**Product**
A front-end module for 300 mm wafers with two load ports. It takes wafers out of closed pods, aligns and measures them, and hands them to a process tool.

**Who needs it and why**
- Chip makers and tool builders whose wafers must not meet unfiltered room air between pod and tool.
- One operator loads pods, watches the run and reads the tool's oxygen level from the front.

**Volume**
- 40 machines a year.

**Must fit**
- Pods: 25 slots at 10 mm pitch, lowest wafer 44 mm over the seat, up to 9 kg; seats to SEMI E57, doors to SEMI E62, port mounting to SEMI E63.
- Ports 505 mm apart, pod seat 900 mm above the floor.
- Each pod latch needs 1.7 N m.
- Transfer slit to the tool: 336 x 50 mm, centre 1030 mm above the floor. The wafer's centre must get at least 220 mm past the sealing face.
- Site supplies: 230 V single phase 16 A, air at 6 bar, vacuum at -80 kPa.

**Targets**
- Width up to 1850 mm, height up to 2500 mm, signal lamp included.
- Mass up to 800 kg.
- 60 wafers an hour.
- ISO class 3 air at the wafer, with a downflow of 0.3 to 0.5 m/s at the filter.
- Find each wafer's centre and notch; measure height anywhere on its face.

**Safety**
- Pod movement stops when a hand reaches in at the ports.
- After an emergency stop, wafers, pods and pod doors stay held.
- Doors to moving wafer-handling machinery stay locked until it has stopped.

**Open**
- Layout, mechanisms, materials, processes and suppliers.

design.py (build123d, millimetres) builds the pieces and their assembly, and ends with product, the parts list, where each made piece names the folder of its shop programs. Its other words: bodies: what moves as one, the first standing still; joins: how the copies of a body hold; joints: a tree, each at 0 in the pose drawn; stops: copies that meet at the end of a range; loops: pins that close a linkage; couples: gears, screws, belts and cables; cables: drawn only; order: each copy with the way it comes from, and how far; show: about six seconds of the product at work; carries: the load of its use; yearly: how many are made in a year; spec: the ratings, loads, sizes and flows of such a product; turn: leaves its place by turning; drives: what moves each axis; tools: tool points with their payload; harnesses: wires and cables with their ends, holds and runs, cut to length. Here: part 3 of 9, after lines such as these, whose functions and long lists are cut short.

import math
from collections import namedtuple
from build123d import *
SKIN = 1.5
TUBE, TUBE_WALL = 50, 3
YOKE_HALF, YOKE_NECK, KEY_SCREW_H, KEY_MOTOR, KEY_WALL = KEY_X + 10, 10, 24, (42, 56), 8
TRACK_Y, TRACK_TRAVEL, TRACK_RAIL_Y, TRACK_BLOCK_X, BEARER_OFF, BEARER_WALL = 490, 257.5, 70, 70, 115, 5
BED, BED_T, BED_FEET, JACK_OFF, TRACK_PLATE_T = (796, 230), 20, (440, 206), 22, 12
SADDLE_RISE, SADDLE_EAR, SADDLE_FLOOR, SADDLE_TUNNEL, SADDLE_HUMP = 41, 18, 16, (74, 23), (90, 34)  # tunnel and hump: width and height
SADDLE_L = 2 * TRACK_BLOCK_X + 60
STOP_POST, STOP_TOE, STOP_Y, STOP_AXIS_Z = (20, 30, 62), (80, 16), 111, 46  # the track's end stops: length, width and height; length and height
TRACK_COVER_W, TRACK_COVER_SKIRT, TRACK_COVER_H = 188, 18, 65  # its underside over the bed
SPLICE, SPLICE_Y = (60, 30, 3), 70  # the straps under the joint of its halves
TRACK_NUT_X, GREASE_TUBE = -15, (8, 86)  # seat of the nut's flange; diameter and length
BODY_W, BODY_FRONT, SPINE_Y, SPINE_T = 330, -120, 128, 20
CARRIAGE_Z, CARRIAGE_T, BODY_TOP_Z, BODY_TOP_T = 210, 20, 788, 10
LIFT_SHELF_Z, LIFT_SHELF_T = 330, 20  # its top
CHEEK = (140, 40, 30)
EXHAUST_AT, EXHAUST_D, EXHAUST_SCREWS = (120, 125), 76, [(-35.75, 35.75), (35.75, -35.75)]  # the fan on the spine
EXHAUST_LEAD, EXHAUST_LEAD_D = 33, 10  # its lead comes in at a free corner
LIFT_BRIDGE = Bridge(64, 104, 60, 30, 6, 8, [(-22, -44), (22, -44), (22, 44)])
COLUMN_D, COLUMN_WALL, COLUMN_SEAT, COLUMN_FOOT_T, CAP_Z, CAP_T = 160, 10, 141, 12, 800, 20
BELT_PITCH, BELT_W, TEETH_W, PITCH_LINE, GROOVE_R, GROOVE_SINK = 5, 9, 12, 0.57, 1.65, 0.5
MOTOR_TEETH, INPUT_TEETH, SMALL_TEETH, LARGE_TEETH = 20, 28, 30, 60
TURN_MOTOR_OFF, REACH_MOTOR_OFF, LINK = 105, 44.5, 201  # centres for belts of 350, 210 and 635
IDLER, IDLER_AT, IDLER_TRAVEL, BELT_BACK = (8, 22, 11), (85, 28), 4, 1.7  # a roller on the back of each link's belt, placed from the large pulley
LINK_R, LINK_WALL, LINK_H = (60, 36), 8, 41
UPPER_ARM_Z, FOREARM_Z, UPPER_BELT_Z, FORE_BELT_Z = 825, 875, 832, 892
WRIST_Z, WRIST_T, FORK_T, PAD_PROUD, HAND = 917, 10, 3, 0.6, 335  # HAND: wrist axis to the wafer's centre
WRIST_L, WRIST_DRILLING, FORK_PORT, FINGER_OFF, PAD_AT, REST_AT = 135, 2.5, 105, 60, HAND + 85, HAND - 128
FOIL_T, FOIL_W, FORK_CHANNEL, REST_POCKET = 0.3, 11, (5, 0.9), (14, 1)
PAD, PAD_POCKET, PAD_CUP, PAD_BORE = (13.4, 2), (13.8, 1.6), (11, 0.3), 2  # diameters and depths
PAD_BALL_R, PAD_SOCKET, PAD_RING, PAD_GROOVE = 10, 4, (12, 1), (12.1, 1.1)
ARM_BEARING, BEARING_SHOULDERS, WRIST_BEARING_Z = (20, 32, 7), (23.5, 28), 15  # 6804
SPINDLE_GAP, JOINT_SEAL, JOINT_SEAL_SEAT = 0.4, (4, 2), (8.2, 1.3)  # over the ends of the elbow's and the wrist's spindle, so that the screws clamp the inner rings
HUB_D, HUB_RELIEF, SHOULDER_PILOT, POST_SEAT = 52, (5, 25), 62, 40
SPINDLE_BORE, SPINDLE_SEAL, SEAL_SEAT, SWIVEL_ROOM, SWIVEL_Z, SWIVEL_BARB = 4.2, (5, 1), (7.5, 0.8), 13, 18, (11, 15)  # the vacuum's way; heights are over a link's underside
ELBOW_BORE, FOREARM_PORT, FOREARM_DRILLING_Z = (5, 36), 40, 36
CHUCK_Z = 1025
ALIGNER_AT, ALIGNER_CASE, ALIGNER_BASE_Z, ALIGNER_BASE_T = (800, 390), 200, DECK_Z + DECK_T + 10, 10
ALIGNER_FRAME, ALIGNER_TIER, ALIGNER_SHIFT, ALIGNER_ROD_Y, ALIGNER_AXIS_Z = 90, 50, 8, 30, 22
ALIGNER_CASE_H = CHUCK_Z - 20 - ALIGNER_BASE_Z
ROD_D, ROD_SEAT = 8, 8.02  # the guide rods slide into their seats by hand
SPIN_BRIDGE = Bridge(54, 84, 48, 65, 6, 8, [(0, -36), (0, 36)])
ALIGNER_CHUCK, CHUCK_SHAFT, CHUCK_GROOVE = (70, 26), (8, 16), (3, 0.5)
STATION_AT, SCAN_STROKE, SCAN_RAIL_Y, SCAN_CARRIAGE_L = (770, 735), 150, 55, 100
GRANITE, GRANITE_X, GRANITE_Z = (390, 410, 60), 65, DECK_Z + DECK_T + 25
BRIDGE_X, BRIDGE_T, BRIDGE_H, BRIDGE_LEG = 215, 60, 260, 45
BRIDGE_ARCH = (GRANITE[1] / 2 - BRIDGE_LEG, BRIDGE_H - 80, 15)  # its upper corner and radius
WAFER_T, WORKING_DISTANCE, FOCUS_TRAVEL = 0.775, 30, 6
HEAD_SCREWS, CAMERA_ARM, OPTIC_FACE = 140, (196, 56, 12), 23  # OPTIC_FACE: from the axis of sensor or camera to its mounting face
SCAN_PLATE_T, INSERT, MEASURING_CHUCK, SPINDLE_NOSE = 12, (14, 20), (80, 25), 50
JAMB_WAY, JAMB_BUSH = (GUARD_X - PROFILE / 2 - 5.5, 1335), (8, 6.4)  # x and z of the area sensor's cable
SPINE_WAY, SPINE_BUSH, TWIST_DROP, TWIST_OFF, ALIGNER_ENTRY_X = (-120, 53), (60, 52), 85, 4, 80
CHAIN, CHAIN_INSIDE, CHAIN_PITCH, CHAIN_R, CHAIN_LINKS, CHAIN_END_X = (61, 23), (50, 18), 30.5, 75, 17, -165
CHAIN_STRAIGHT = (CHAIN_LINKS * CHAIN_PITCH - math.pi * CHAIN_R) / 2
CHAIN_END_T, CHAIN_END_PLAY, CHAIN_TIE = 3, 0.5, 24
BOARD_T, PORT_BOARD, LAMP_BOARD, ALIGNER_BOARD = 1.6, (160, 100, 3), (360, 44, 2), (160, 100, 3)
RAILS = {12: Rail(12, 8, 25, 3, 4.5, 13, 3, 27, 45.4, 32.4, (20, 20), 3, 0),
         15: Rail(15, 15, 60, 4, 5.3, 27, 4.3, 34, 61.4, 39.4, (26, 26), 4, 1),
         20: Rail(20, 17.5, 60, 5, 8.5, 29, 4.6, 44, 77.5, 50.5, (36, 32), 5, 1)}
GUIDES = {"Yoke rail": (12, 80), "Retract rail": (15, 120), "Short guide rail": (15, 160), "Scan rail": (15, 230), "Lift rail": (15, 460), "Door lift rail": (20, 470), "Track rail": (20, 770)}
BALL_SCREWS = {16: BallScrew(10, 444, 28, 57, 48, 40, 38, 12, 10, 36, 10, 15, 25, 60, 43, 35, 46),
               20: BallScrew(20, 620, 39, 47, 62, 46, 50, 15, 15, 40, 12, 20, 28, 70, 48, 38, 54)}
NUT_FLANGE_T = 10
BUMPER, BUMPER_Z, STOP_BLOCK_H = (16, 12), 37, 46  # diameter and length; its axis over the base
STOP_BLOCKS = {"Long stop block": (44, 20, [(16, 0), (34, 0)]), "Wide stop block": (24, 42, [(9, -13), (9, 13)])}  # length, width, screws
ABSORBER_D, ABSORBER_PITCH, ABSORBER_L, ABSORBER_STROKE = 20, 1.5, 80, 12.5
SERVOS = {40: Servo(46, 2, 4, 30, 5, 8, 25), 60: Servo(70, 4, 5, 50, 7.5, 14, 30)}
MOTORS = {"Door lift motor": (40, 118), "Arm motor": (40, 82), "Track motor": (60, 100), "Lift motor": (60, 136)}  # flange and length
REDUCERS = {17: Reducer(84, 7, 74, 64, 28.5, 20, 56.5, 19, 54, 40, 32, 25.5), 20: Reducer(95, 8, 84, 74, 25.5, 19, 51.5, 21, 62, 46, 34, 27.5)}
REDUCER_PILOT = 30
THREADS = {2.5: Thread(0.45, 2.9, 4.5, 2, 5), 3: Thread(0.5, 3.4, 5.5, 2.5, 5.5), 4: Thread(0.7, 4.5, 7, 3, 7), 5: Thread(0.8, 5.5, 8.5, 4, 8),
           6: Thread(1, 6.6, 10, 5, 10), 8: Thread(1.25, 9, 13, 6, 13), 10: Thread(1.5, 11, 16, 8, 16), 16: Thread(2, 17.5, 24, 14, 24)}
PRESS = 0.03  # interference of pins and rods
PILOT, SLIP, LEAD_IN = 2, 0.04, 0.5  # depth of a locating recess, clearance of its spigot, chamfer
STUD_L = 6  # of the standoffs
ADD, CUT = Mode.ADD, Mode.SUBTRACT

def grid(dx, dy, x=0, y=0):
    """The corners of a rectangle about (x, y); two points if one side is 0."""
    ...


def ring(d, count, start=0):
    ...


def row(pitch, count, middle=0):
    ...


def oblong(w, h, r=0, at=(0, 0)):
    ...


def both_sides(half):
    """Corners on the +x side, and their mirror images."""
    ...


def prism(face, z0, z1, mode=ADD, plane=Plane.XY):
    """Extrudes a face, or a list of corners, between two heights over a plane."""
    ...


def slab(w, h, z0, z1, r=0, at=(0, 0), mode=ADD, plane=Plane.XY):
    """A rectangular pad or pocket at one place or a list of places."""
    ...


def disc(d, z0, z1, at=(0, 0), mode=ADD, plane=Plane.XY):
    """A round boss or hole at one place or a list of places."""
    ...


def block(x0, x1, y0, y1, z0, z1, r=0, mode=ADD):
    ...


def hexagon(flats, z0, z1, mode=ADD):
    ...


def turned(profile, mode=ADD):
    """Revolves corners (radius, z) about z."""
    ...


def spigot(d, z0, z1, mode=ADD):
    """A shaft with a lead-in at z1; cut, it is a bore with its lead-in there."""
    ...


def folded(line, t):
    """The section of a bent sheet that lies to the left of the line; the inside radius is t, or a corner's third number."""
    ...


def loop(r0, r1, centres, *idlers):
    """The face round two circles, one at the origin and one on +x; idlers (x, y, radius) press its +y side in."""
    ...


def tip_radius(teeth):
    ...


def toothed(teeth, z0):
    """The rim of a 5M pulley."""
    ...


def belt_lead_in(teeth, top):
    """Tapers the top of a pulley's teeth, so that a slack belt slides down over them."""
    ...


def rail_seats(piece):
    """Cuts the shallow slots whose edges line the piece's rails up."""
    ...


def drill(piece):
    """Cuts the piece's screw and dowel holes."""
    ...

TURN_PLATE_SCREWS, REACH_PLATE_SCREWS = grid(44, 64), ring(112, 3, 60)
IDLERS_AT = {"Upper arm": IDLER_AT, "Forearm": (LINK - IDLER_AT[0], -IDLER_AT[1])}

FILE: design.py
def make_track_motor_plate():
    # On the end of the bed; the cover rests on it
    s = BALL_SCREWS[20]
    with BuildPart() as part:
        block(-46, 46, 2 - BED_T - s.axis, TRACK_COVER_H - s.axis, -TRACK_PLATE_T, 0, 4)
        disc(SERVOS[60].spigot + 0.05, -TRACK_PLATE_T, 0, mode=CUT)
        drill("Track motor plate")
    return part.part


def make_track_saddle():
    # Spans the four guide blocks and the ball screw; its ears reach round the cover to the carriage
    with BuildPart() as part:
        slab(SADDLE_L, BED[1], 0, SADDLE_RISE, 3)
        slab(SADDLE_L, BED[1] - 2 * SADDLE_EAR, SADDLE_FLOOR, SADDLE_RISE, mode=CUT)
        slab(SADDLE_L, SADDLE_HUMP[0], 0, SADDLE_HUMP[1])
        slab(SADDLE_L, SADDLE_TUNNEL[0], 0, SADDLE_TUNNEL[1], mode=CUT)
        slab(GREASE_TUBE[0] + 4, BED[1] / 2, 0, 5, 0, (TRACK_NUT_X - NUT_FLANGE_T / 2, -BED[1] / 4), CUT)  # way of the nut's grease tube
        drill("Track saddle")
    return part.part


def make_track_stop():
    # Holds a shock absorber in line with the saddle's ear; its origin is on the end of the bed
    length, width, height = STOP_POST
    with BuildPart() as part:
        block(-STOP_TOE[0], 0, -width / 2, width / 2, 0, STOP_TOE[1])
        block(-length, 0, -width / 2, width / 2, 0, height)
        disc(ABSORBER_D, -length, 0, (0, STOP_AXIS_Z), CUT, Plane.YZ)
        drill("Track stop")
    return part.part


def track_cover(x0, x1):
    """Keeps hands and broken wafers off rails and ball screw. Each half lifts off with the robot at the other end."""
    prism(folded(both_sides([(TRACK_COVER_W / 2, -TRACK_COVER_SKIRT), (TRACK_COVER_W / 2, 0)]), SKIN), x0, x1, plane=Plane.YZ)


def make_left_track_cover():
    # Over the coupling
    with BuildPart() as part:
        track_cover(-BED[0] / 2 - TRACK_PLATE_T, -0.25)
        drill("Left track cover")
    return part.part


def make_right_track_cover():
    # Folded down over the bed's end
    half, end = TRACK_COVER_W / 2, BED[0] / 2 + SKIN
    with BuildPart() as part:
        track_cover(0.25, end - 3 * SKIN)
        prism(folded([(end, -TRACK_COVER_H - BED_T), (end, 0), (end / 2, 0)], SKIN), 3 * SKIN - half, half - 3 * SKIN, plane=Plane.XZ)
        drill("Right track cover")
    return part.part


def make_cover_strap():
    # Joins the halves of the track's cover
    with BuildPart() as part:
        slab(*SPLICE[:2], -SPLICE[2], 0, 3)
        drill("Cover strap")
    return part.part


def make_grease_tube():
    # From the track's ball nut to a nipple in front of the saddle
    d, length = GREASE_TUBE
    with BuildPart() as part:
        disc(6, -5, 0)
        disc(d, 0, length)
        hexagon(7, length, length + 4)
        turned([(0, length + 4), (2.2, length + 4), (2.2, length + 7), (3.25, length + 9), (2, length + 12), (0, length + 12)])
    return part.part


def make_track_nut_bracket():
    # Hangs in the saddle's tunnel
    half = SADDLE_TUNNEL[0] / 2 - 1
    with BuildPart() as part:
        block(-half, half, -25, RAILS[20].top + SADDLE_TUNNEL[1] - BALL_SCREWS[20].axis, 0, 30)
        disc(BALL_SCREWS[20].nut_d + 0.1, 0, 30, mode=CUT)
        drill("Track nut bracket")
    return part.part


def body_plate(t):
    prism(both_sides([(BODY_W / 2, BODY_FRONT, 30), (BODY_W / 2, SPINE_Y + SPINE_T)]), 0, t)


def make_robot_carriage():
    # Base of the robot's body
    with BuildPart() as part:
        body_plate(CARRIAGE_T)
        drill("Robot carriage")
    return part.part


def make_robot_spine():
    # Back wall of the body, with the lift's rails
    with BuildPart() as part:
        block(-BODY_W / 2, BODY_W / 2, 0, BODY_TOP_Z - CARRIAGE_Z - CARRIAGE_T, -SPINE_T, 0)
        disc(SPINE_BUSH[0], -SPINE_T, 0, SPINE_WAY, CUT)  # the cables come in here
        disc(EXHAUST_D, -SPINE_T, 0, EXHAUST_AT, CUT)
        disc(EXHAUST_LEAD_D, -SPINE_T, 0, (EXHAUST_AT[0] + EXHAUST_LEAD, EXHAUST_AT[1] - EXHAUST_LEAD), CUT)
        rail_seats("Robot spine")
        drill("Robot spine")
    return part.part


def snap_bush(outside, bore, wall, rim, thick):
    disc(outside + 2 * rim, 0, thick)
    disc(outside, -wall, 0)
    disc(outside + 0.8 * thick, -wall - thick, -wall)
    disc(bore, -wall - thick, thick, mode=CUT)


def make_spine_bush():
    with BuildPart() as part:
        snap_bush(*SPINE_BUSH, SPINE_T, 3, 2)
    return part.part


def make_jamb_bush():
    with BuildPart() as part:
        snap_bush(*JAMB_BUSH, TUBE_WALL, 0.8, 1)
    return part.part


def make_energy_chain():
    # Its origin lies under the fixed end
    def band(height, x):
        low, high, bend = (CHAIN[1] - height) / 2, 2 * CHAIN_R + (CHAIN[1] + height) / 2, -CHAIN_STRAIGHT - CHAIN_R - height / 2
        return folded([(x, high), (bend, high, CHAIN_R - height / 2), (bend, low, CHAIN_R - height / 2), (x, low)], height)

    middle, links = CHAIN_R + CHAIN[1] / 2, round(CHAIN_STRAIGHT / CHAIN_PITCH) - 1
    with BuildPart() as part:
        prism(band(CHAIN[1], 0), -CHAIN[0] / 2, CHAIN[0] / 2, plane=Plane.XZ)
        prism(band(CHAIN_INSIDE[1], 1), -CHAIN_INSIDE[0] / 2, CHAIN_INSIDE[0] / 2, CUT, Plane.XZ)
        with BuildSketch(Plane.XZ) as gaps:  # between the cross bars
            with Locations(*[(-CHAIN_PITCH * (k + 1), z) for k in range(links) for z in row(2 * CHAIN_R, 2, middle)]):
                Rectangle(18, CHAIN[1] + 2)
            with Locations((-CHAIN_STRAIGHT, middle)), PolarLocations(CHAIN_R, 9, 90, 180, endpoint=True):
                Rectangle(CHAIN[1] + 2, 18)
        extrude(gaps.sketch, amount=CHAIN_INSIDE[0] / 2, both=True, mode=CUT)
        drill("Energy chain")
    return part.part


def make_chain_end():
    # Its cheeks take the last link between them; its top lies on z = 0
    inside, drop = CHAIN[0] + 2 * CHAIN_END_PLAY, CHAIN_END_T + CHAIN_END_PLAY + CHAIN[1]
    with BuildPart() as part:
        prism(both_sides([(CHAIN_PITCH / 2, 0), (CHAIN_PITCH / 2, -drop, CHAIN[1] / 2)]), -inside / 2 - CHAIN_END_T, inside / 2 + CHAIN_END_T, plane=Plane.XZ)
        slab(CHAIN_PITCH, inside, -drop, -CHAIN_END_T, mode=CUT)
        block(0, CHAIN_TIE + 6, -CHAIN_INSIDE[0] / 2, CHAIN_INSIDE[0] / 2, -CHAIN_END_T, 0)  # tongue for the cable tie
        drill("Chain end")
    return part.part


def make_chain_bracket():
    # Angle on the spine that draws the energy chain along
    with BuildPart() as part:
        prism(folded([(0, 50), (0, 0), (85, 0)], 3), -40, 14, plane=Plane.YZ)
        drill("Chain bracket")
    return part.part


def make_robot_top():
    # The column passes it with a gap of 2, through which the exhaust fan draws air inward
    with BuildPart() as part:
        body_plate(BODY_TOP_T)
        disc(COLUMN_D + 4, 0, BODY_TOP_T, mode=CUT)
        drill("Robot top")
    return part.part


def make_robot_cover():
    # Front and sides of the body
    x, y = BODY_W / 2 + 1, BODY_FRONT - 1
    with BuildPart() as part:
        prism(folded([(-x, SPINE_Y + SPINE_T), (-x, y, 30), (x, y, 30), (x, SPINE_Y + SPINE_T)], 1), 0, BODY_TOP_Z + BODY_TOP_T - CARRIAGE_Z)
        drill("Robot cover")
    return part.part


def motor_bridge(sizes, seat):
    """A hat section with a motor's seat in its top."""
    slab(sizes.length, sizes.width, 0, sizes.foot, 3)
    slab(sizes.length, sizes.span + 2 * sizes.wall, 0, sizes.height + sizes.wall)
    slab(sizes.length, sizes.span, 0, sizes.height, mode=CUT)
    disc(seat, sizes.height, sizes.height + sizes.wall, mode=CUT)


def make_lift_motor_bridge():
    # Stands over the lift's belt
    with BuildPart() as part:
        motor_bridge(LIFT_BRIDGE, SERVOS[60].spigot + 0.05)
        slab(9.5, 5.5, 0, LIFT_BRIDGE.foot, 2.7, LIFT_BRIDGE.screws, CUT)  # to tension the belt
        drill("Lift motor bridge")
    return part.part


def make_lift_cheek():
    # Joins two guide blocks to the lift shelf
    with BuildPart() as part:
        slab(*CHEEK[:2], 0, CHEEK[2])
        drill("Lift cheek")
    return part.part


def make_lift_shelf():
    # Rests on the ball nut and carries the turning drive
    y, edge = SPINE_Y - BALL_SCREWS[16].axis, SPINE_Y - RAILS[15].top
    with BuildPart() as part:
        prism([(-140, -60, 10), (85, -60, 10), (85, edge), (30, edge, 5), (30, SPINE_Y - 8, 4), (-30, SPINE_Y - 8, 4), (-30, edge, 5), (-85, edge), (-140, 45, 10)], -LIFT_SHELF_T, 0)
        block(-BODY_W / 2, BODY_W / 2, edge - CHEEK[2], SPINE_Y, -PILOT, 0, mode=CUT)  # its edge lines the cheeks up
        slab(28.4, 60, -LIFT_SHELF_T, 0, 14.1, (0, y + 15.8), CUT)
        disc(REDUCERS[20].body + 0.05, -LIFT_SHELF_T, 0, mode=CUT)
        slab(54, 48, -LIFT_SHELF_T, 0, 5, (-TURN_MOTOR_OFF - 3, 0), CUT)
        drill("Lift shelf")
    return part.part


def make_turn_motor_plate():
    # Under the lift shelf
    with BuildPart() as part:
        slab(60, 76, -5, 0, 4)
        disc(SERVOS[40].spigot + 0.05, -5, 0, mode=CUT)
        slab(8.5, 4.5, -5, 0, 2.2, TURN_PLATE_SCREWS, CUT)  # to tension the belt
        drill("Turn motor plate")
    return part.part


def input_pulley(size):
    toothed(INPUT_TEETH, -1 - TEETH_W)
    disc(48, -1, PILOT)
    spigot(REDUCERS[size].in_d, 0, PILOT, CUT)
    disc(REDUCERS[size].bore, -1 - TEETH_W, 0, mode=CUT)


def make_turn_pulley():
    # On the hollow input of the turning reducer
    with BuildPart() as part:
        input_pulley(20)
        drill("Turn pulley")
    return part.part


def make_reach_pulley():
    # On the hollow input of the reach reducer
    with BuildPart() as part:
        input_pulley(17)
        drill("Reach pulley")
    return part.part


def make_twist_bracket():
    # Hangs from the lift shelf and holds the column's wires on the axis
    with BuildPart() as part:
        prism(folded([(-62, -2), (-62, -TWIST_DROP), (-TWIST_OFF, -TWIST_DROP), (-TWIST_OFF, 34 - TWIST_DROP)], 2), -70, 15, plane=Plane.YZ)
        drill("Twist bracket")
    return part.part


def make_column_foot():
    # Joins the column to the turning reducer
    with BuildPart() as part:
        disc(COLUMN_D, 0, COLUMN_FOOT_T)
        spigot(COLUMN_SEAT - 0.1, COLUMN_FOOT_T, COLUMN_FOOT_T + 3)
        spigot(REDUCER_PILOT, PILOT, 0, CUT)
        disc(REDUCERS[20].bore, 0, COLUMN_FOOT_T + 3, mode=CUT)
        drill("Column foot")
    return part.part

def make_robot_column():
    # Rises and turns; the reach drive hangs inside
    h = CAP_Z - LIFT_SHELF_Z - REDUCERS[20].out_z - COLUMN_FOOT_T
    with BuildPart() as part:
        disc(COLUMN_D, 0, h)
        disc(COLUMN_D - 2 * COLUMN_WALL, 0, h, mode=CUT)
        spigot(COLUMN_SEAT, 4, 0, CUT)
        spigot(COLUMN_SEAT, h - 4, h, CUT)
        drill("Robot column")
    return part.part


def make_column_cap():
    # Seat of the reach reducer and of the shoulder pulley
    with BuildPart() as part:
        disc(COLUMN_D, 0, CAP_T - 6)
        disc(COLUMN_SEAT - 4, CAP_T - 6, CAP_T)
        spigot(COLUMN_SEAT - 0.1, 0, -3)
        disc(COLUMN_SEAT - 8, -3, 0, mode=CUT)
        spigot(REDUCERS[17].body + 0.05, 12, 0, CUT)
        spigot(SHOULDER_PILOT, CAP_T - PILOT - 0.5, CAP_T, CUT)
        disc(HUB_D + 4, 0, CAP_T, mode=CUT)
        drill("Column cap")
    return part.part


def make_reach_motor_plate():
    # Hangs under the cap on three standoffs
    with BuildPart() as part:
        disc(COLUMN_D - 2 * COLUMN_WALL - 4, -5, 0)
        disc(SERVOS[40].spigot + 0.05, -5, 0, (REACH_MOTOR_OFF, 0), CUT)
        disc(20, -5, 0, mode=CUT)
        slab(7.5, 4.5, -5, 0, 2.2, REACH_PLATE_SCREWS, CUT)  # to tension the belt
        drill("Reach motor plate")
    return part.part


def make_shoulder_pulley():
    # Stands still on the column while the upper arm swings round it
    z = UPPER_BELT_Z - CAP_Z - CAP_T
    with BuildPart() as part:
        disc(99, 0, z)
        toothed(LARGE_TEETH, z)
        belt_lead_in(LARGE_TEETH, z + TEETH_W)
        spigot(SHOULDER_PILOT - SLIP, 0, -PILOT)
        disc(HUB_D + 4, -PILOT, z + TEETH_W, mode=CUT)
        drill("Shoulder pulley")
    return part.part


def make_shoulder_hub():
    # Carries the upper arm on the reach reducer
    h = UPPER_ARM_Z + LINK_H - LINK_WALL - CAP_Z + REDUCERS[17].flange_t - REDUCERS[17].out_z
    with BuildPart() as part:
        spigot(HUB_D - SLIP, 0, h + PILOT)
        spigot(REDUCER_PILOT, PILOT, 0, CUT)
        disc(REDUCERS[17].bore, 0, h + PILOT, mode=CUT)
        block(0, HUB_D, -4, 4, h - 10, h + PILOT, mode=CUT)  # way of the vacuum hose
        drill("Shoulder hub")
    return part.part


def link_shell(r0, r1, idler):
    """An arm link, hollowed from below, with the slot in which its belt's idler is set."""
    prism(loop(r0, r1, LINK), 0, LINK_H)
    prism(loop(r0 - LINK_WALL, r1 - LINK_WALL, LINK), 0, LINK_H - LINK_WALL, CUT)
    for width, z in ((THREADS[4].clear, LINK_H - LINK_WALL), (THREADS[4].head + 1, LINK_H - 4)):
        with BuildSketch(Plane.XY.offset(z)) as slot:
            with Locations(idler):
                SlotCenterToCenter(IDLER_TRAVEL, width, 90)
        extrude(slot.sketch, amount=LINK_H - z, mode=CUT)


def idler_stud(belt_z):
    """Hangs from a link's roof, which lies on z = 0, and shuts the slot there."""
    bore, _, width = IDLER
    seat = belt_z + (TEETH_W + width) / 2 + LINK_WALL - LINK_H
    disc(14, seat + 1, 0)
    disc(bore + 3, seat, seat + 1)
    spigot(bore - SLIP, seat, seat - width)  # takes retaining compound


def make_upper_arm_stud():
    # Carries the belt's idler
    with BuildPart() as part:
        idler_stud(UPPER_BELT_Z - UPPER_ARM_Z)
        drill("Upper arm stud")
    return part.part


def make_forearm_stud():
    # Carries the belt's idler
    with BuildPart() as part:
        idler_stud(FORE_BELT_Z - FOREARM_Z)
        drill("Forearm stud")
    return part.part


def make_upper_arm():
    # First link
    with BuildPart() as part:
        link_shell(*LINK_R, IDLERS_AT["Upper arm"])
        chamfer(part.faces().sort_by(Axis.Z)[-1].outer_wire().edges(), 1)
        disc(HUB_D, 0, LINK_H - LINK_WALL + PILOT, mode=CUT)
        disc(POST_SEAT, 0, LINK_H, (LINK, 0), CUT)
        drill("Upper arm")
    return part.part


def link_cover(r0, r1, notch):
    """It slides on from the link's far end, up to the standing pulley, which closes the rest."""
    prism(loop(r0, r1, LINK), -SKIN, 0)
    disc(notch, -SKIN, 0, mode=CUT)
    block(-r0, 0, -r0, r0, -SKIN, 0, mode=CUT)


def make_upper_arm_cover():
    # Closes the link from below
    with BuildPart() as part:
        link_cover(*LINK_R, 101)
        drill("Upper arm cover")
    return part.part


def make_elbow_post():
    # Bearing housing on the upper arm, and the forearm belt's standing pulley
    z, (_, outside, width) = FORE_BELT_Z - UPPER_ARM_Z - LINK_H, ARM_BEARING
    with BuildPart() as part:
        turned([(0, 0), (35, 0), (35, 4), (25.5, 4), (25.5, z), (0, z)])
        spigot(POST_SEAT - SLIP, 0, -LINK_WALL)
        toothed(SMALL_TEETH, z)
        belt_lead_in(SMALL_TEETH, z + TEETH_W)
        disc(BEARING_SHOULDERS[1], -LINK_WALL, z + TEETH_W, mode=CUT)
        spigot(outside - PRESS / 2, width - LINK_WALL, -LINK_WALL, CUT)
        spigot(outside - PRESS / 2, z + TEETH_W - width, z + TEETH_W, CUT)
        drill("Elbow post")
    return part.part


def vacuum_bore(seat, top):
    """Through a spindle: room for a rotary elbow below, and the seat of an O-ring above."""
    disc(SWIVEL_ROOM, 0, seat, mode=CUT)
    disc(SPINDLE_BORE, seat, top, mode=CUT)
    disc(JOINT_SEAL_SEAT[0], top - JOINT_SEAL_SEAT[1], top, mode=CUT)


def o_ring(bore, cord):
    with BuildPart() as part:
        Torus((bore + cord) / 2, cord / 2)
    return part.part


def make_spindle_seal():
    return o_ring(*SPINDLE_SEAL)


def make_joint_seal():
    return o_ring(*JOINT_SEAL)


def make_pad_ring():
    return o_ring(*PAD_RING)


def make_rotary_elbow_stem():
    with BuildPart() as part:
        turned([(0, -4), (2.5, -4), (2.5, 4), (2, 4), (2, 8), (3, 8), (3, 10), (2, 10), (2, 13), (0, 13)])
        hexagon(7, 0, 4)
        disc(2, -4, 13, mode=CUT)
        hexagon(2.5, -4, 0, CUT)
    return part.part


def make_rotary_elbow_body():
    tip, z = SWIVEL_BARB
    with BuildPart() as part:
        disc(9, 4.2, z + 2)
        disc(3, 0, tip, (0, z), plane=Plane.YZ)
        turned([(0, 4), (2.02, 4), (2.02, 7.97), (3.02, 7.97), (3.02, 10.03), (2.02, 10.03), (2.02, z + 1), (0, z + 1)], CUT)
        disc(1.8, 0, tip, (0, z), CUT, Plane.YZ)
    return part.part


def make_elbow_spindle():
    # Hollow shaft and pulley that turn the forearm
    seat, top = UPPER_ARM_Z + LINK_H - LINK_WALL - UPPER_BELT_Z, FORE_BELT_Z + TEETH_W + PILOT - UPPER_BELT_Z
    with BuildPart() as part:
        toothed(SMALL_TEETH, 0)
        disc(51, TEETH_W, TEETH_W + 3)
        disc(BEARING_SHOULDERS[0], TEETH_W, seat)
        spigot(ARM_BEARING[0], seat, top)
        vacuum_bore(UPPER_ARM_Z + SWIVEL_Z - UPPER_BELT_Z, top)
        disc(ELBOW_BORE[0], top - ELBOW_BORE[1], top, mode=CUT)
        drill("Elbow spindle")
    return part.part


def make_forearm():
    # Second link, with the wrist's bearing housing
    boss = FORE_BELT_Z + TEETH_W - FOREARM_Z
    with BuildPart() as part:
        link_shell(*LINK_R[::-1], IDLERS_AT["Forearm"])
        chamfer(part.faces().sort_by(Axis.Z)[-1].outer_wire().edges(), 1)
        disc(BEARING_SHOULDERS[0], boss, LINK_H - 1)
        disc(ARM_BEARING[0], boss, boss + PILOT + SPINDLE_GAP, mode=CUT)
        disc(44, WRIST_BEARING_Z - 2, LINK_H - 1, (LINK, 0))
        disc(BEARING_SHOULDERS[1], 0, LINK_H, (LINK, 0), CUT)
        disc(ARM_BEARING[1] - PRESS / 2, WRIST_BEARING_Z, LINK_H, (LINK, 0), CUT)
        disc(14, boss, LINK_H - 1, (FOREARM_PORT, 0))
        disc(SPINDLE_BORE, 0, FOREARM_DRILLING_Z + 1.5, [(0, 0), (FOREARM_PORT, 0)], CUT)
        drill("Forearm")
    return part.part


def make_wrist_spacer():
    # Between the outer rings of the wrist's bearings
    _, outside, width = ARM_BEARING
    length = LINK_H - WRIST_BEARING_Z - 2 * width
    with BuildPart() as part:
        disc(outside - 0.1, 0, length)
        disc(BEARING_SHOULDERS[1], 0, length, mode=CUT)
    return part.part


def preload_sleeve(length):
    """Between the inner rings of a pair, where it takes the screws' force. It is lapped at fitting until the pair drags as under 100 N of preload."""
    disc(BEARING_SHOULDERS[0], 0, length)
    disc(ARM_BEARING[0] + 0.1, 0, length, mode=CUT)


def make_wrist_sleeve():
    # Sets the wrist's preload
    with BuildPart() as part:
        preload_sleeve(LINK_H - WRIST_BEARING_Z - 2 * ARM_BEARING[2])
    return part.part


def make_elbow_sleeve():
    # Sets the elbow's preload
    with BuildPart() as part:
        preload_sleeve(FORE_BELT_Z + TEETH_W - UPPER_ARM_Z - LINK_H + LINK_WALL - 2 * ARM_BEARING[2])
    return part.part


def make_forearm_cover():
    # Closes the link from below
    with BuildPart() as part:
        link_cover(*LINK_R[::-1], 53)
        drill("Forearm cover")
    return part.part


def make_wrist_spindle():
    # Hollow shaft and cup pulley that keep the fork on its line
    z = FORE_BELT_Z - FOREARM_Z
    with BuildPart() as part:
        turned([(0, 7), (49.5, 7), (49.5, z), (0, z)])
        toothed(LARGE_TEETH, z)
        disc(80, 11, z + TEETH_W, mode=CUT)
        disc(BEARING_SHOULDERS[0], 11, WRIST_BEARING_Z)
        spigot(ARM_BEARING[0], WRIST_BEARING_Z, LINK_H + PILOT)
        vacuum_bore(SWIVEL_Z, LINK_H + PILOT)
        drill("Wrist spindle")
    return part.part


def make_wrist_block():
    # Carries the fork; the vacuum passes through its drillings
    with BuildPart() as part:
        prism([(-35, -35, 34), (WRIST_L, -35, 4), (WRIST_L, 35, 4), (-35, 35, 34)], 0, WRIST_T)
        disc(BEARING_SHOULDERS[0], -1, 0)
        disc(ARM_BEARING[0], -1, PILOT - 1 + SPINDLE_GAP, mode=CUT)
        disc(4, -1, 6.5, mode=CUT)
        disc(WRIST_DRILLING, 0, WRIST_L, (0, WRIST_T / 2), CUT, Plane.YZ)
        disc(3, 3.5, WRIST_T, (FORK_PORT, 0), CUT)
        disc(SEAL_SEAT[0], WRIST_T - SEAL_SEAT[1], WRIST_T, (FORK_PORT, 0), CUT)
        drill("Wrist block")
    return part.part


def fork_channel(width):
    """The vacuum's way from the wrist to both pads."""
    with BuildSketch() as way:
        for side in (-1, 1):
            spots = [Vector(FORK_PORT, 0), Vector(HAND - 100, 0), Vector(HAND - 60, side * FINGER_OFF), Vector(PAD_AT, side * FINGER_OFF)]
            for a, b in zip(spots, spots[1:]):
                SlotCenterPoint((a + b) / 2, b, width)
    return way.sketch


def make_wafer_fork():
    # Two-fingered blade with a vacuum channel in its underside
    half = [(FORK_PORT - 30, 35, 4), (FORK_PORT + 35, 35, 20), (HAND - 140, 75, 20), (HAND + 100, 75, 12), (HAND + 100, 45, 12), (HAND - 55, 45, 44)]
    with BuildPart() as part:
        prism(half + [(x, -y, r) for x, y, r in half[::-1]], 0, FORK_T)
        prism(fork_channel(FOIL_W + 0.4), 0, FOIL_T, CUT)
        prism(fork_channel(FORK_CHANNEL[0]), 0, FORK_CHANNEL[1], CUT)
        for (d, depth), x in ((REST_POCKET, REST_AT), (PAD_POCKET, PAD_AT), ((PAD_SOCKET, FORK_T), PAD_AT)):
            disc(d, FORK_T - depth, FORK_T, grid(0, 2 * FINGER_OFF, x), CUT)
        drill("Wafer fork")
    return part.part


def make_fork_foil():
    # Bonded over the fork's channel
    with BuildPart() as part:
        prism(fork_channel(FOIL_W), 0, FOIL_T)
        drill("Fork foil")
    return part.part


def make_fork_clamp():
    # Spreads the load of the fork's screws
    with BuildPart() as part:
        slab(56, 68, 0, 3, 4)
        drill("Fork clamp")
    return part.part


def make_vacuum_pad():
    # Tilts on its ball until its rim, on z = 0, seals on the wafer's back; an O-ring seals and holds it in the fork
    (d, t), (root, width) = PAD, PAD_GROOVE
    with BuildPart() as part:
        with Locations((0, 0, math.sqrt(PAD_BALL_R ** 2 - (PAD_SOCKET / 2) ** 2) - PAD_PROUD - PAD_POCKET[1])):
            Sphere(PAD_BALL_R)
        split(bisect_by=Plane.XY.offset(-t), keep=Keep.BOTTOM)
        disc(d, -t, 0)
        turned([(root / 2, -(t + width) / 2), (d, -(t + width) / 2), (d, (width - t) / 2), (root / 2, (width - t) / 2)], CUT)
        disc(PAD_CUP[0], -PAD_CUP[1], 0, mode=CUT)
        disc(PAD_BORE, -2 * t, 0, mode=CUT)
    return part.part


def make_wafer_rest():
    # Carries the wafer's rear edge
    with BuildPart() as part:
        disc(REST_POCKET[0] - 0.1, 0, REST_POCKET[1] + PAD_PROUD)
    return part.part


def make_wafer():
    with BuildPart() as part:
        disc(300, 0, WAFER_T)
        prism([(149, 0), (151, -2), (151, 2)], 0, WAFER_T, CUT)
    return part.part


# ---- Pieces: aligner and measuring station


def make_aligner_base():
    # Its tongue carries the edge sensor
    with BuildPart() as part:
        half = ALIGNER_CASE / 2 - SKIN
        prism(both_sides([(half, -half, 3), (half, half, 3), (25, half, 6.5), (25, 205, 3)]), 0, ALIGNER_BASE_T, plane=Plane.XY.rotated((0, 0, -90)))
        drill("Aligner base")
    return part.part


def make_aligner_frame():
    # Holds two guide rods and a motor; one for x, one for y
    with BuildPart() as part:
        slab(ALIGNER_FRAME, ALIGNER_FRAME, 0, ALIGNER_TIER - 8)
        slab(ALIGNER_FRAME - 20, ALIGNER_FRAME, 6, ALIGNER_TIER, mode=CUT)
        disc(ROD_SEAT, -ALIGNER_FRAME / 2, ALIGNER_FRAME / 2, grid(2 * ALIGNER_ROD_Y, 0, y=ALIGNER_AXIS_Z), CUT, Plane.YZ)
        disc(22.1, 0, ALIGNER_FRAME / 2, (0, ALIGNER_AXIS_Z), CUT, Plane.YZ)
        drill("Aligner frame")
    return part.part


def make_aligner_slide():
    # Runs on two ball bushes between the frame's walls
    length = ALIGNER_FRAME - 20 - 2 * ALIGNER_SHIFT
    with BuildPart() as part:
        slab(length, 84, 11, ALIGNER_TIER)
        slab(length, 32, 11, ALIGNER_AXIS_Z + 8, mode=CUT)
        disc(15, -length / 2, length / 2, grid(2 * ALIGNER_ROD_Y, 0, y=ALIGNER_AXIS_Z), CUT, Plane.YZ)
        drill("Aligner slide")
    return part.part


def make_guide_rod():
    with BuildPart() as part:
        disc(ROD_D, -ALIGNER_FRAME / 2, ALIGNER_FRAME / 2)
        chamfer(part.edges().filter_by(GeomType.CIRCLE), LEAD_IN)
    return part.part


def make_ball_bush():
    with BuildPart() as part:
        disc(15, -22.5, 22.5)
        disc(8.04, -22.5, 22.5, mode=CUT)
    return part.part


def make_spin_motor_bridge():
    # The aligner's spin motor hangs in it
    with BuildPart() as part:
        motor_bridge(SPIN_BRIDGE, 22.1)
        drill("Spin motor bridge")
    return part.part


def make_spin_motor_case():
    with BuildPart() as part:
        slab(42.3, 42.3, -40, 0, 5)
        disc(22, 0, 2)
        disc(30, -56, -40)
        disc(8.06, -50, 2, mode=CUT)
        disc(22.1, -32.05, -7.95, mode=CUT)
        disc(4, -53, -50, mode=CUT)
        disc(4, 0, 15, (0, -52.5), CUT, Plane.YZ)
        drill("Spin motor case")
    return part.part


def make_spin_motor_shaft():
    with BuildPart() as part:
        turned([(2, -49.9), (4, -49.9), (4, -32), (11, -32), (11, -8), (4, -8), (4, 24), (2, 24)])
        block(3.5, 5, -3, 3, 8, 24, mode=CUT)
    return part.part


def vacuum_grooves(outer, inner):
    """Two rings in a chuck's top, fed from its bore by three spokes; the lands between them keep the wafer flat."""
    width, depth = CHUCK_GROOVE
    with BuildSketch() as grooves:
        for d in (outer, inner):
            Circle((d + width) / 2)
            Circle((d - width) / 2, mode=CUT)
        Circle(width + 1)
        with PolarLocations(outer / 4, 3, 60):
            Rectangle(outer / 2, width)
    extrude(grooves.sketch, amount=-depth, mode=CUT)


def make_aligner_chuck():
    # Vacuum chuck that passes between the fork's fingers; its top lies on z = 0
    (d, h), seat = ALIGNER_CHUCK, CHUCK_SHAFT[1] - ALIGNER_CHUCK[1]
    with BuildPart() as part:
        turned([(1.5, -h), (12, -h), (12, -8), (d / 2, -6), (d / 2, 0), (1.5, 0)])
        spigot(CHUCK_SHAFT[0] + SLIP, seat, -h, CUT)
        disc(SEAL_SEAT[0], seat, seat + SEAL_SEAT[1], mode=CUT)
        vacuum_grooves(d - 10, 34)
        drill("Aligner chuck")
    return part.part


def make_aligner_case():
    # Two walls of the hood over the aligner's drives
    half = ALIGNER_CASE / 2
    with BuildPart() as part:
        prism(folded([(-half, half - 2 * SKIN), (-half, -half), (half - 2 * SKIN, -half)], SKIN), -ALIGNER_CASE_H, -SKIN)
        slab(18, 50, half - SKIN, half, 8, (ALIGNER_ENTRY_X, -ALIGNER_CASE_H), CUT, Plane.XZ)  # the harness comes in here
        drill("Aligner case")
    return part.part


def make_aligner_lid():
    # Top and the other two walls of the hood
    half = ALIGNER_CASE / 2
    with BuildPart() as part:
        block(-half, half - 3 * SKIN, -half, half - 3 * SKIN, -SKIN, 0)
        prism(folded([(half, ALIGNER_BASE_T + 1 - ALIGNER_CASE_H), (half, 0), (0, 0)], SKIN), 3 * SKIN - half, half, plane=Plane.XZ)
        prism(folded([(half, -ALIGNER_CASE_H), (half, 0), (0, 0)], SKIN), -half, half - 3 * SKIN, plane=Plane.YZ)
        disc(74, -SKIN, 0, mode=CUT)
        drill("Aligner lid")
    return part.part


def make_edge_sensor_post():
    # Holds the sensor at the wafer's edge
    with BuildPart() as part:
        prism(both_sides([(25, 0), (25, 8), (14, 8, 3.2), (14, CHUCK_Z - 45 - ALIGNER_BASE_Z - ALIGNER_BASE_T)]), -12.5, 12.5, plane=Plane.YZ)
        drill("Edge sensor post")
    return part.part


def make_edge_sensor():
    with BuildPart() as part:
        prism([(-55, -45), (20, -45), (20, 55), (-55, 55), (-55, 25), (-5, 25), (-5, -20), (-55, -20)], -7, 7, plane=Plane.XZ)
        slab(40, 30, -45, -40)
        drill("Edge sensor")
    return part.part


def make_aligner_board():
    # Drives the aligner's three steppers and reads its sensors
    with BuildPart() as part:
        prism(oblong(*ALIGNER_BOARD), 0, BOARD_T)
        drill("Aligner board")
    return part.part


def make_isolator():
    with BuildPart() as part:
        disc(40, 0, 25)
        disc(6, -STUD_L, 0)
        drill("Isolator")
    return part.part


def make_granite_base():
    # Lapped base of the measuring station
    with BuildPart() as part:
        slab(*GRANITE[:2], 0, GRANITE[2])
        drill("Granite base")
    return part.part


def make_granite_bridge():
    # Holds the sensor head over the wafer
    half = GRANITE[1] / 2
    with BuildPart() as part:
        prism(both_sides([BRIDGE_ARCH, (BRIDGE_ARCH[0], 0), (half, 0), (half, BRIDGE_H)]), -BRIDGE_T / 2, BRIDGE_T / 2)
        drill("Granite bridge")
    return part.part


def make_granite_insert():
    # Tapped plug, glued into the stone
    with BuildPart() as part:
        disc(INSERT[0] - 0.1, -INSERT[1], 0)
        drill("Granite insert")
    return part.part


def make_scan_plate():
    # Base of the scanning stage
    with BuildPart() as part:
        slab(SCAN_CARRIAGE_L + SCAN_STROKE + 80, 180, 0, SCAN_PLATE_T, 4)
        rail_seats("Scan plate")
        drill("Scan plate")
    return part.part


def make_scan_carriage():
    # Carries the measuring spindle
    with BuildPart() as part:
        slab(SCAN_CARRIAGE_L, 2 * SCAN_RAIL_Y + 40, 0, 12, 4)
        drill("Scan carriage")
    return part.part


def make_scan_magnet_track():
    with BuildPart() as part:
        slab(240, 60, 0, 6)
        slab(12, 38, 6, 9, 0, [(x, 0) for x in row(15, 16)])
        drill("Scan magnet track")
    return part.part


def make_scan_coil():
    with BuildPart() as part:
        slab(80, 44, 9.8, RAILS[15].top, 2)
        drill("Scan coil")
    return part.part


def make_spindle_case():
    with BuildPart() as part:
        slab(90, 90, 0, 8, 8)
        disc(80, 8, 54)
        turned([(0, 9.95), (30.05, 9.95), (30.05, 46.05), (25.05, 46.05), (25.05, 54), (0, 54)], CUT)
        disc(4, 3, 10, mode=CUT)
        disc(4, 0, 45, (0, 4), CUT, Plane.YZ)
        drill("Spindle case")
    return part.part


def make_spindle_rotor():
    with BuildPart() as part:
        disc(60, 10, 46)
        spigot(SPINDLE_NOSE - SLIP / 2, 46, 58)
        disc(4, 10, 58, mode=CUT)
        drill("Spindle rotor")
    return part.part


def make_measuring_chuck():
    # Lapped and hard-anodised vacuum chuck, centred on the spindle's nose; its top lies on z = 0
    (d, h), neck = MEASURING_CHUCK, SPINDLE_NOSE / 2 + 3
    with BuildPart() as part:
        turned([(2, -h - PILOT), (neck, -h - PILOT), (neck, -10), (d / 2, -6), (d / 2, 0), (2, 0)])
        spigot(SPINDLE_NOSE, -h, -h - PILOT, CUT)
        disc(SEAL_SEAT[0], -h, SEAL_SEAT[1] - h, mode=CUT)
        vacuum_grooves(d - 10, 52)
        drill("Measuring chuck")
    return part.part


def make_head_plate():
    # Holds sensor and camera on the bridge; it is focused in its slots
    with BuildPart() as part:
        slab(170, 76, 0, 12, 4)
        with BuildSketch() as slots:
            with Locations(*grid(HEAD_SCREWS, 0)):
                SlotCenterToCenter(FOCUS_TRAVEL, THREADS[6].clear, 90)
        extrude(slots.sketch, amount=12, mode=CUT)
        drill("Head plate")
    return part.part


def make_camera_arm():
    # Holds the camera on the scan line, over the chuck's loading place
    length, height, t = CAMERA_ARM
    with BuildPart() as part:
        block(0, length, -height / 2, height / 2, 0, t)
        drill("Camera arm")
    return part.part


def make_sensor_head():
    with BuildPart() as part:
        slab(46, 44, 40, 100, 4)
        disc(27, 0, 130)
        drill("Sensor head")
    return part.part


def make_camera():
    with BuildPart() as part:
        slab(46, 36, 40, 100, 4)
        disc(24, 10, 130)
        slab(29, 29, 130, 172, 2)
        drill("Camera")
    return part.part


# ---- Pieces: guides, ball screws, motors, reducers and belts

def rail_section(size, play=0):
    r = RAILS[size]
    w, waist = r.w / 2 + play, 0.38 * r.w + play
    return both_sides([(w, 0), (w, 0.45 * r.h + play), (waist, 0.55 * r.h + play), (waist, 0.7 * r.h - play), (w, 0.8 * r.h - play), (w, r.h + play)])


def guide_rail(piece):
    size, length = GUIDES[piece]
    prism(rail_section(size), -length / 2, length / 2, plane=Plane.YZ)


def guide_block(size):
    r = RAILS[size]
    slab(r.steel_l, r.block_w, r.gap, r.seat + r.top)
    slab(r.block_l, r.block_w - 1, r.gap, r.seat + r.top - 1)  # end caps with wipers
    if size > 12:
        disc(4, 0, r.block_l / 2 + 5, (0, r.seat + r.top - 4), plane=Plane.YZ)  # grease nipple
    prism(rail_section(size, 0.04), -r.block_l / 2, r.block_l / 2, CUT, Plane.YZ)


def make_yoke_rail():
    with BuildPart() as part:
        guide_rail("Yoke rail")
        drill("Yoke rail")
    return part.part


def make_retract_rail():
    with BuildPart() as part:
        guide_rail("Retract rail")
        drill("Retract rail")
    return part.part


def make_short_guide_rail():
    with BuildPart() as part:
        guide_rail("Short guide rail")
        drill("Short guide rail")
    return part.part


def make_scan_rail():
    with BuildPart() as part:
        guide_rail("Scan rail")
        drill("Scan rail")
    return part.part


def make_lift_rail():
    with BuildPart() as part:
        guide_rail("Lift rail")
        drill("Lift rail")
    return part.part


def make_door_lift_rail():
    with BuildPart() as part:
        guide_rail("Door lift rail")
        drill("Door lift rail")
    return part.part


def make_track_rail():
    with BuildPart() as part:
        guide_rail("Track rail")
        drill("Track rail")
    return part.part


def make_guide_block_12():
    with BuildPart() as part:
        guide_block(12)
        drill("Guide block 12")
    return part.part


def make_guide_block_15():
    with BuildPart() as part:
        guide_block(15)
        drill("Guide block 15")
    return part.part


def make_guide_block_20():
    with BuildPart() as part:
        guide_block(20)
        drill("Guide block 20")
    return part.part


def make_bumper():
    with BuildPart() as part:
        disc(BUMPER[0], 0, BUMPER[1])
        disc(5, -STUD_L, 0)
    return part.part


def stop_block(piece):
    """Holds a bumper in line with a slide's travel, on its face x = 0."""
    length, width, _ = STOP_BLOCKS[piece]
    block(0, length, -width / 2, width / 2, 0, STOP_BLOCK_H)
    drill(piece)


def make_long_stop_block():
    # On the robot's spine
    with BuildPart() as part:
        stop_block("Long stop block")
    return part.part


def make_wide_stop_block():
    # Of the door lifts and the scan
    with BuildPart() as part:
        stop_block("Wide stop block")
    return part.part


def make_shock_absorber():
    # Its button lies on z = 0
    nut_z = (BED[0] - SADDLE_L) / 2 - TRACK_TRAVEL
    with BuildPart() as part:
        disc(12, 0, ABSORBER_STROKE)
        disc(ABSORBER_D, ABSORBER_STROKE, ABSORBER_STROKE + ABSORBER_L)
        hexagon(27, nut_z, nut_z + 6)
    return part.part


def ball_screw(size):
    """The thread runs up from z = 0; the driven end lies below."""
    s = BALL_SCREWS[size]
    disc(size, 0, s.thread)
    disc(s.journal, -s.journal_l, 0)
    disc(s.free, s.thread, s.thread + 15.5)
    disc(s.free - 0.4, s.thread + 15.5, s.thread + 16.65)  # groove for the free support's circlip
    disc(s.free, s.thread + 16.65, s.thread + 18.5)
    disc(s.end, -s.journal_l - s.end_l, -s.journal_l)


def ball_nut(size):
    """The flange's seat lies on z = 0, the barrel above."""
    s = BALL_SCREWS[size]
    disc(s.flange, -NUT_FLANGE_T, 0)
    slab(s.flange, 20, -NUT_FLANGE_T, 0, 0, grid(0, s.flats + 20), CUT)
    disc(s.nut_d, 0, s.nut_l - NUT_FLANGE_T)
    if size == 16:
        disc(4, 0, s.flange / 2 + 5, (0, -NUT_FLANGE_T / 2), plane=Plane.YZ)  # angled grease nipple
        disc(4, -NUT_FLANGE_T - 3, -NUT_FLANGE_T / 2, (s.flange / 2 + 4, 0))
    disc(size + 0.06, -NUT_FLANGE_T, s.nut_l, mode=CUT)


def support_block(size, length, journal):
    """A ball screw's support; its foot lies toward -y."""
    s = BALL_SCREWS[size]
    prism(both_sides([(s.block_w / 2, -s.axis), (s.block_w / 2, s.ears - s.axis), (s.holes / 2 - 6, s.ears - s.axis), (s.holes / 2 - 6, s.block_h - s.axis)]), -length / 2, length / 2)
    disc(journal + 7.1, -length / 2, length / 2, mode=CUT)
    disc(journal + 12.06, -4.03, 4.03, mode=CUT)


def support_rings(length, journal):
    """The inner rings and collars of a support's bearings."""
    disc(journal + 7, -length / 2, length / 2)
    disc(journal + 12, -4, 4)
    disc(journal, -length / 2, length / 2, mode=CUT)


def make_ball_screw_16():
    with BuildPart() as part:
        ball_screw(16)
    return part.part


def make_ball_nut_16():
    with BuildPart() as part:
        ball_nut(16)
        drill("Ball nut 16")
    return part.part


def make_ball_screw_20():
    with BuildPart() as part:
        ball_screw(20)
    return part.part


def make_ball_nut_20():
    with BuildPart() as part:
        ball_nut(20)
        drill("Ball nut 20")
    return part.part


def make_fixed_support_16():
    with BuildPart() as part:
        support_block(16, 25, BALL_SCREWS[16].journal)
        drill("Fixed support 16")
    return part.part


def make_fixed_bearing_16():
    with BuildPart() as part:
        support_rings(BALL_SCREWS[16].journal_l, BALL_SCREWS[16].journal)
    return part.part


def make_free_support_16():
    with BuildPart() as part:
        support_block(16, 20, BALL_SCREWS[16].free)
        drill("Free support 16")
    return part.part


def make_free_bearing_16():
    with BuildPart() as part:
        support_rings(9, BALL_SCREWS[16].free)
    return part.part


def make_fixed_support_20():
    with BuildPart() as part:
        support_block(20, 27, BALL_SCREWS[20].journal)
        drill("Fixed support 20")
    return part.part


def make_fixed_bearing_20():
    with BuildPart() as part:
        support_rings(BALL_SCREWS[20].journal_l, BALL_SCREWS[20].journal)
    return part.part


def make_free_support_20():
    with BuildPart() as part:
        support_block(20, 20, BALL_SCREWS[20].free)
        drill("Free support 20")
    return part.part


def make_free_bearing_20():
    with BuildPart() as part:
        support_rings(9, BALL_SCREWS[20].free)
    return part.part


def bellows_coupling(d, length, screw_bore, motor_bore):
    disc(d - 6, 0, length)
    for z0, z1 in ((0, 0.32), (0.38, 0.43), (0.475, 0.525), (0.57, 0.62), (0.68, 1)):
        disc(d, z0 * length, z1 * length)
    disc(screw_bore, 0, length / 2, mode=CUT)
    disc(motor_bore, length / 2, length, mode=CUT)
    slab(1, 0.28 * length, -d / 2, 0, 0, grid(0, 0.72 * length, y=length / 2), CUT, Plane.XZ)  # slits of the hubs


def make_door_lift_coupling():
    with BuildPart() as part:
        bellows_coupling(25, 32, BALL_SCREWS[16].end, SERVOS[40].shaft)
        drill("Door lift coupling")
    return part.part


def make_track_coupling():
    with BuildPart() as part:
        bellows_coupling(32, 40, BALL_SCREWS[20].end, SERVOS[60].shaft)
        drill("Track coupling")
    return part.part


def servo_case(motor):
    """The flange's face lies on z = 0, the body above it."""
    size, length = MOTORS[motor]
    s = SERVOS[size]
    slab(size, size, 0, length - 22, 3)
    disc(size - 4, length - 22, length)  # encoder
    disc(THREADS[s.screw].head + 1.5, s.flange_t, length, ring(s.circle, s.holes, 45), CUT)
    disc(s.spigot, -2.5, 0)
    slab(16, 19, length - 46, length - 26, 1, (0, size / 2))  # outlet of its two cables
    disc(s.shaft + 0.06, -2.5, 10, mode=CUT)
    disc(size / 2 + 0.1, 9.95, 50.05, mode=CUT)


def servo_shaft(size):
    disc(SERVOS[size].shaft, -SERVOS[size].shaft_l, 10)
    disc(size / 2, 10, 50)


def make_door_lift_motor_case():
    with BuildPart() as part:
        servo_case("Door lift motor")
        drill("Door lift motor case")
    return part.part


def make_door_lift_motor_shaft():
    with BuildPart() as part:
        servo_shaft(40)
    return part.part


def make_arm_motor_case():
    with BuildPart() as part:
        servo_case("Arm motor")
        drill("Arm motor case")
    return part.part


def make_arm_motor_shaft():
    with BuildPart() as part:
        servo_shaft(40)
    return part.part


def make_track_motor_case():
    with BuildPart() as part:
        servo_case("Track motor")
        drill("Track motor case")
    return part.part


def make_track_motor_shaft():
    with BuildPart() as part:
        servo_shaft(60)
    return part.part


def make_lift_motor_case():
    with BuildPart() as part:
        servo_case("Lift motor")
        drill("Lift motor case")
    return part.part


def make_lift_motor_shaft():
    with BuildPart() as part:
        servo_shaft(60)
    return part.part


def make_stepper_case():
    with BuildPart() as part:
        slab(28, 28, 0, 42, 3)
        disc(22, -2, 0)
        disc(5.06, -2, 6, mode=CUT)
        disc(14.1, 5.95, 26.05, mode=CUT)
        drill("Stepper case")
    return part.part


def make_stepper_screw():
    with BuildPart() as part:
        disc(5, -60, 6)
        disc(14, 6, 26)
    return part.part


def make_stepper_nut():
    with BuildPart() as part:
        slab(12, 26, -8, 8)
        disc(5.06, -6, 6, mode=CUT, plane=Plane.YZ)
        drill("Stepper nut")
    return part.part


def make_key_motor_case():
    with BuildPart() as part:
        slab(KEY_MOTOR[0], KEY_MOTOR[0], 0, KEY_MOTOR[1], 4)
        disc(22, -2, 0)
        disc(8.06, -2, 6, mode=CUT)
        disc(22.1, 5.95, 32.05, mode=CUT)
        drill("Key motor case")
    return part.part


def make_key_motor_screw():
    with BuildPart() as part:
        disc(8, -60, 6)
        disc(22, 6, 32)
    return part.part


def make_key_motor_nut():
    with BuildPart() as part:
        slab(16, 26, -8, 8)
        disc(8.06, -8, 8, mode=CUT, plane=Plane.YZ)
        drill("Key motor nut")
    return part.part


def reducer_housing(size):
    r = REDUCERS[size]
    disc(r.flange, 0, r.flange_t)
    disc(r.body, -r.depth, r.out_z - 2)
    disc(r.in_d + 0.06, -r.depth, r.flange_t, mode=CUT)
    disc(r.in_d + 10.1, -15.05, -4.95, mode=CUT)
    disc(r.out_d + 0.06, r.flange_t, r.out_z, mode=CUT)
    disc(r.out_d + 5.06, r.flange_t + 0.97, r.flange_t + 6.03, mode=CUT)


def reducer_output(size, way):
    r = REDUCERS[size]
    low = r.out_z - r.length - TEETH_W - 4
    disc(r.out_d, r.flange_t + 0.05, r.out_z)
    disc(r.out_d + 5, r.flange_t + 1, r.flange_t + 6)  # crossed roller bearing
    disc(r.bore + 5.1, 0, r.out_z - 2, mode=CUT)
    disc(r.bore - 1, low, r.out_z)  # sleeve that keeps the cables off the input
    spigot(REDUCER_PILOT - SLIP, r.out_z, r.out_z + PILOT - 0.2)
    disc(way, low, r.out_z + PILOT, mode=CUT)


def reducer_input(size):
    r = REDUCERS[size]
    disc(r.in_d, r.out_z - r.length, r.flange_t - 1)
    disc(r.in_d + 10, -15, -5)  # wave generator
    disc(r.bore + 5, 0, r.out_z - 2.5)
    disc(r.bore, r.out_z - r.length, r.out_z, mode=CUT)


def make_turn_reducer_housing():
    with BuildPart() as part:
        reducer_housing(20)
        drill("Turn reducer housing")
    return part.part


def make_turn_reducer_output():
    with BuildPart() as part:
        reducer_output(20, 18)
        drill("Turn reducer output")
    return part.part


def make_turn_reducer_input():
    with BuildPart() as part:
        reducer_input(20)
        drill("Turn reducer input")
    return part.part


def make_reach_reducer_housing():
    with BuildPart() as part:
        reducer_housing(17)
        drill("Reach reducer housing")
    return part.part


def make_reach_reducer_output():
    with BuildPart() as part:
        reducer_output(17, 10)
        drill("Reach reducer output")
    return part.part


def make_reach_reducer_input():
    with BuildPart() as part:
        reducer_input(17)
        drill("Reach reducer input")
    return part.part


def motor_pulley(bore, teeth=MOTOR_TEETH, flange=35):
    toothed(teeth, 0)
    disc(flange, -1, 0)
    disc(flange, TEETH_W, TEETH_W + 1)
    disc(28, TEETH_W + 1, TEETH_W + 7)
    block(-0.5, 0.5, 0, 14, TEETH_W + 1, TEETH_W + 7, mode=CUT)  # slit of the hub
    disc(bore, -1, TEETH_W + 7, mode=CUT)

def make_arm_motor_pulley():
    with BuildPart() as part:
        motor_pulley(SERVOS[40].shaft)
        drill("Arm motor pulley")
    return part.part


def make_turn_motor_pulley():
    with BuildPart() as part:
        motor_pulley(SERVOS[40].shaft, INPUT_TEETH, 48)
        drill("Turn motor pulley")
    return part.part


def make_lift_screw_pulley():
    with BuildPart() as part:
        motor_pulley(BALL_SCREWS[16].end)
        drill("Lift screw pulley")
    return part.part


def make_lift_motor_pulley():
    with BuildPart() as part:
        motor_pulley(SERVOS[60].shaft)
        drill("Lift motor pulley")
    return part.part


def timing_belt(teeth0, teeth1, centres, *idlers):
    """The belt's back, which lies on the pulleys' tips; its teeth are left off"""
    z = (TEETH_W - BELT_W) / 2
    for out, mode in ((BELT_BACK, ADD), (0, CUT)):
        prism(loop(tip_radius(teeth0) + out, tip_radius(teeth1) + out, centres, *((*at, IDLER[1] / 2 + BELT_BACK - out) for at in idlers)), z, z + BELT_W, mode)
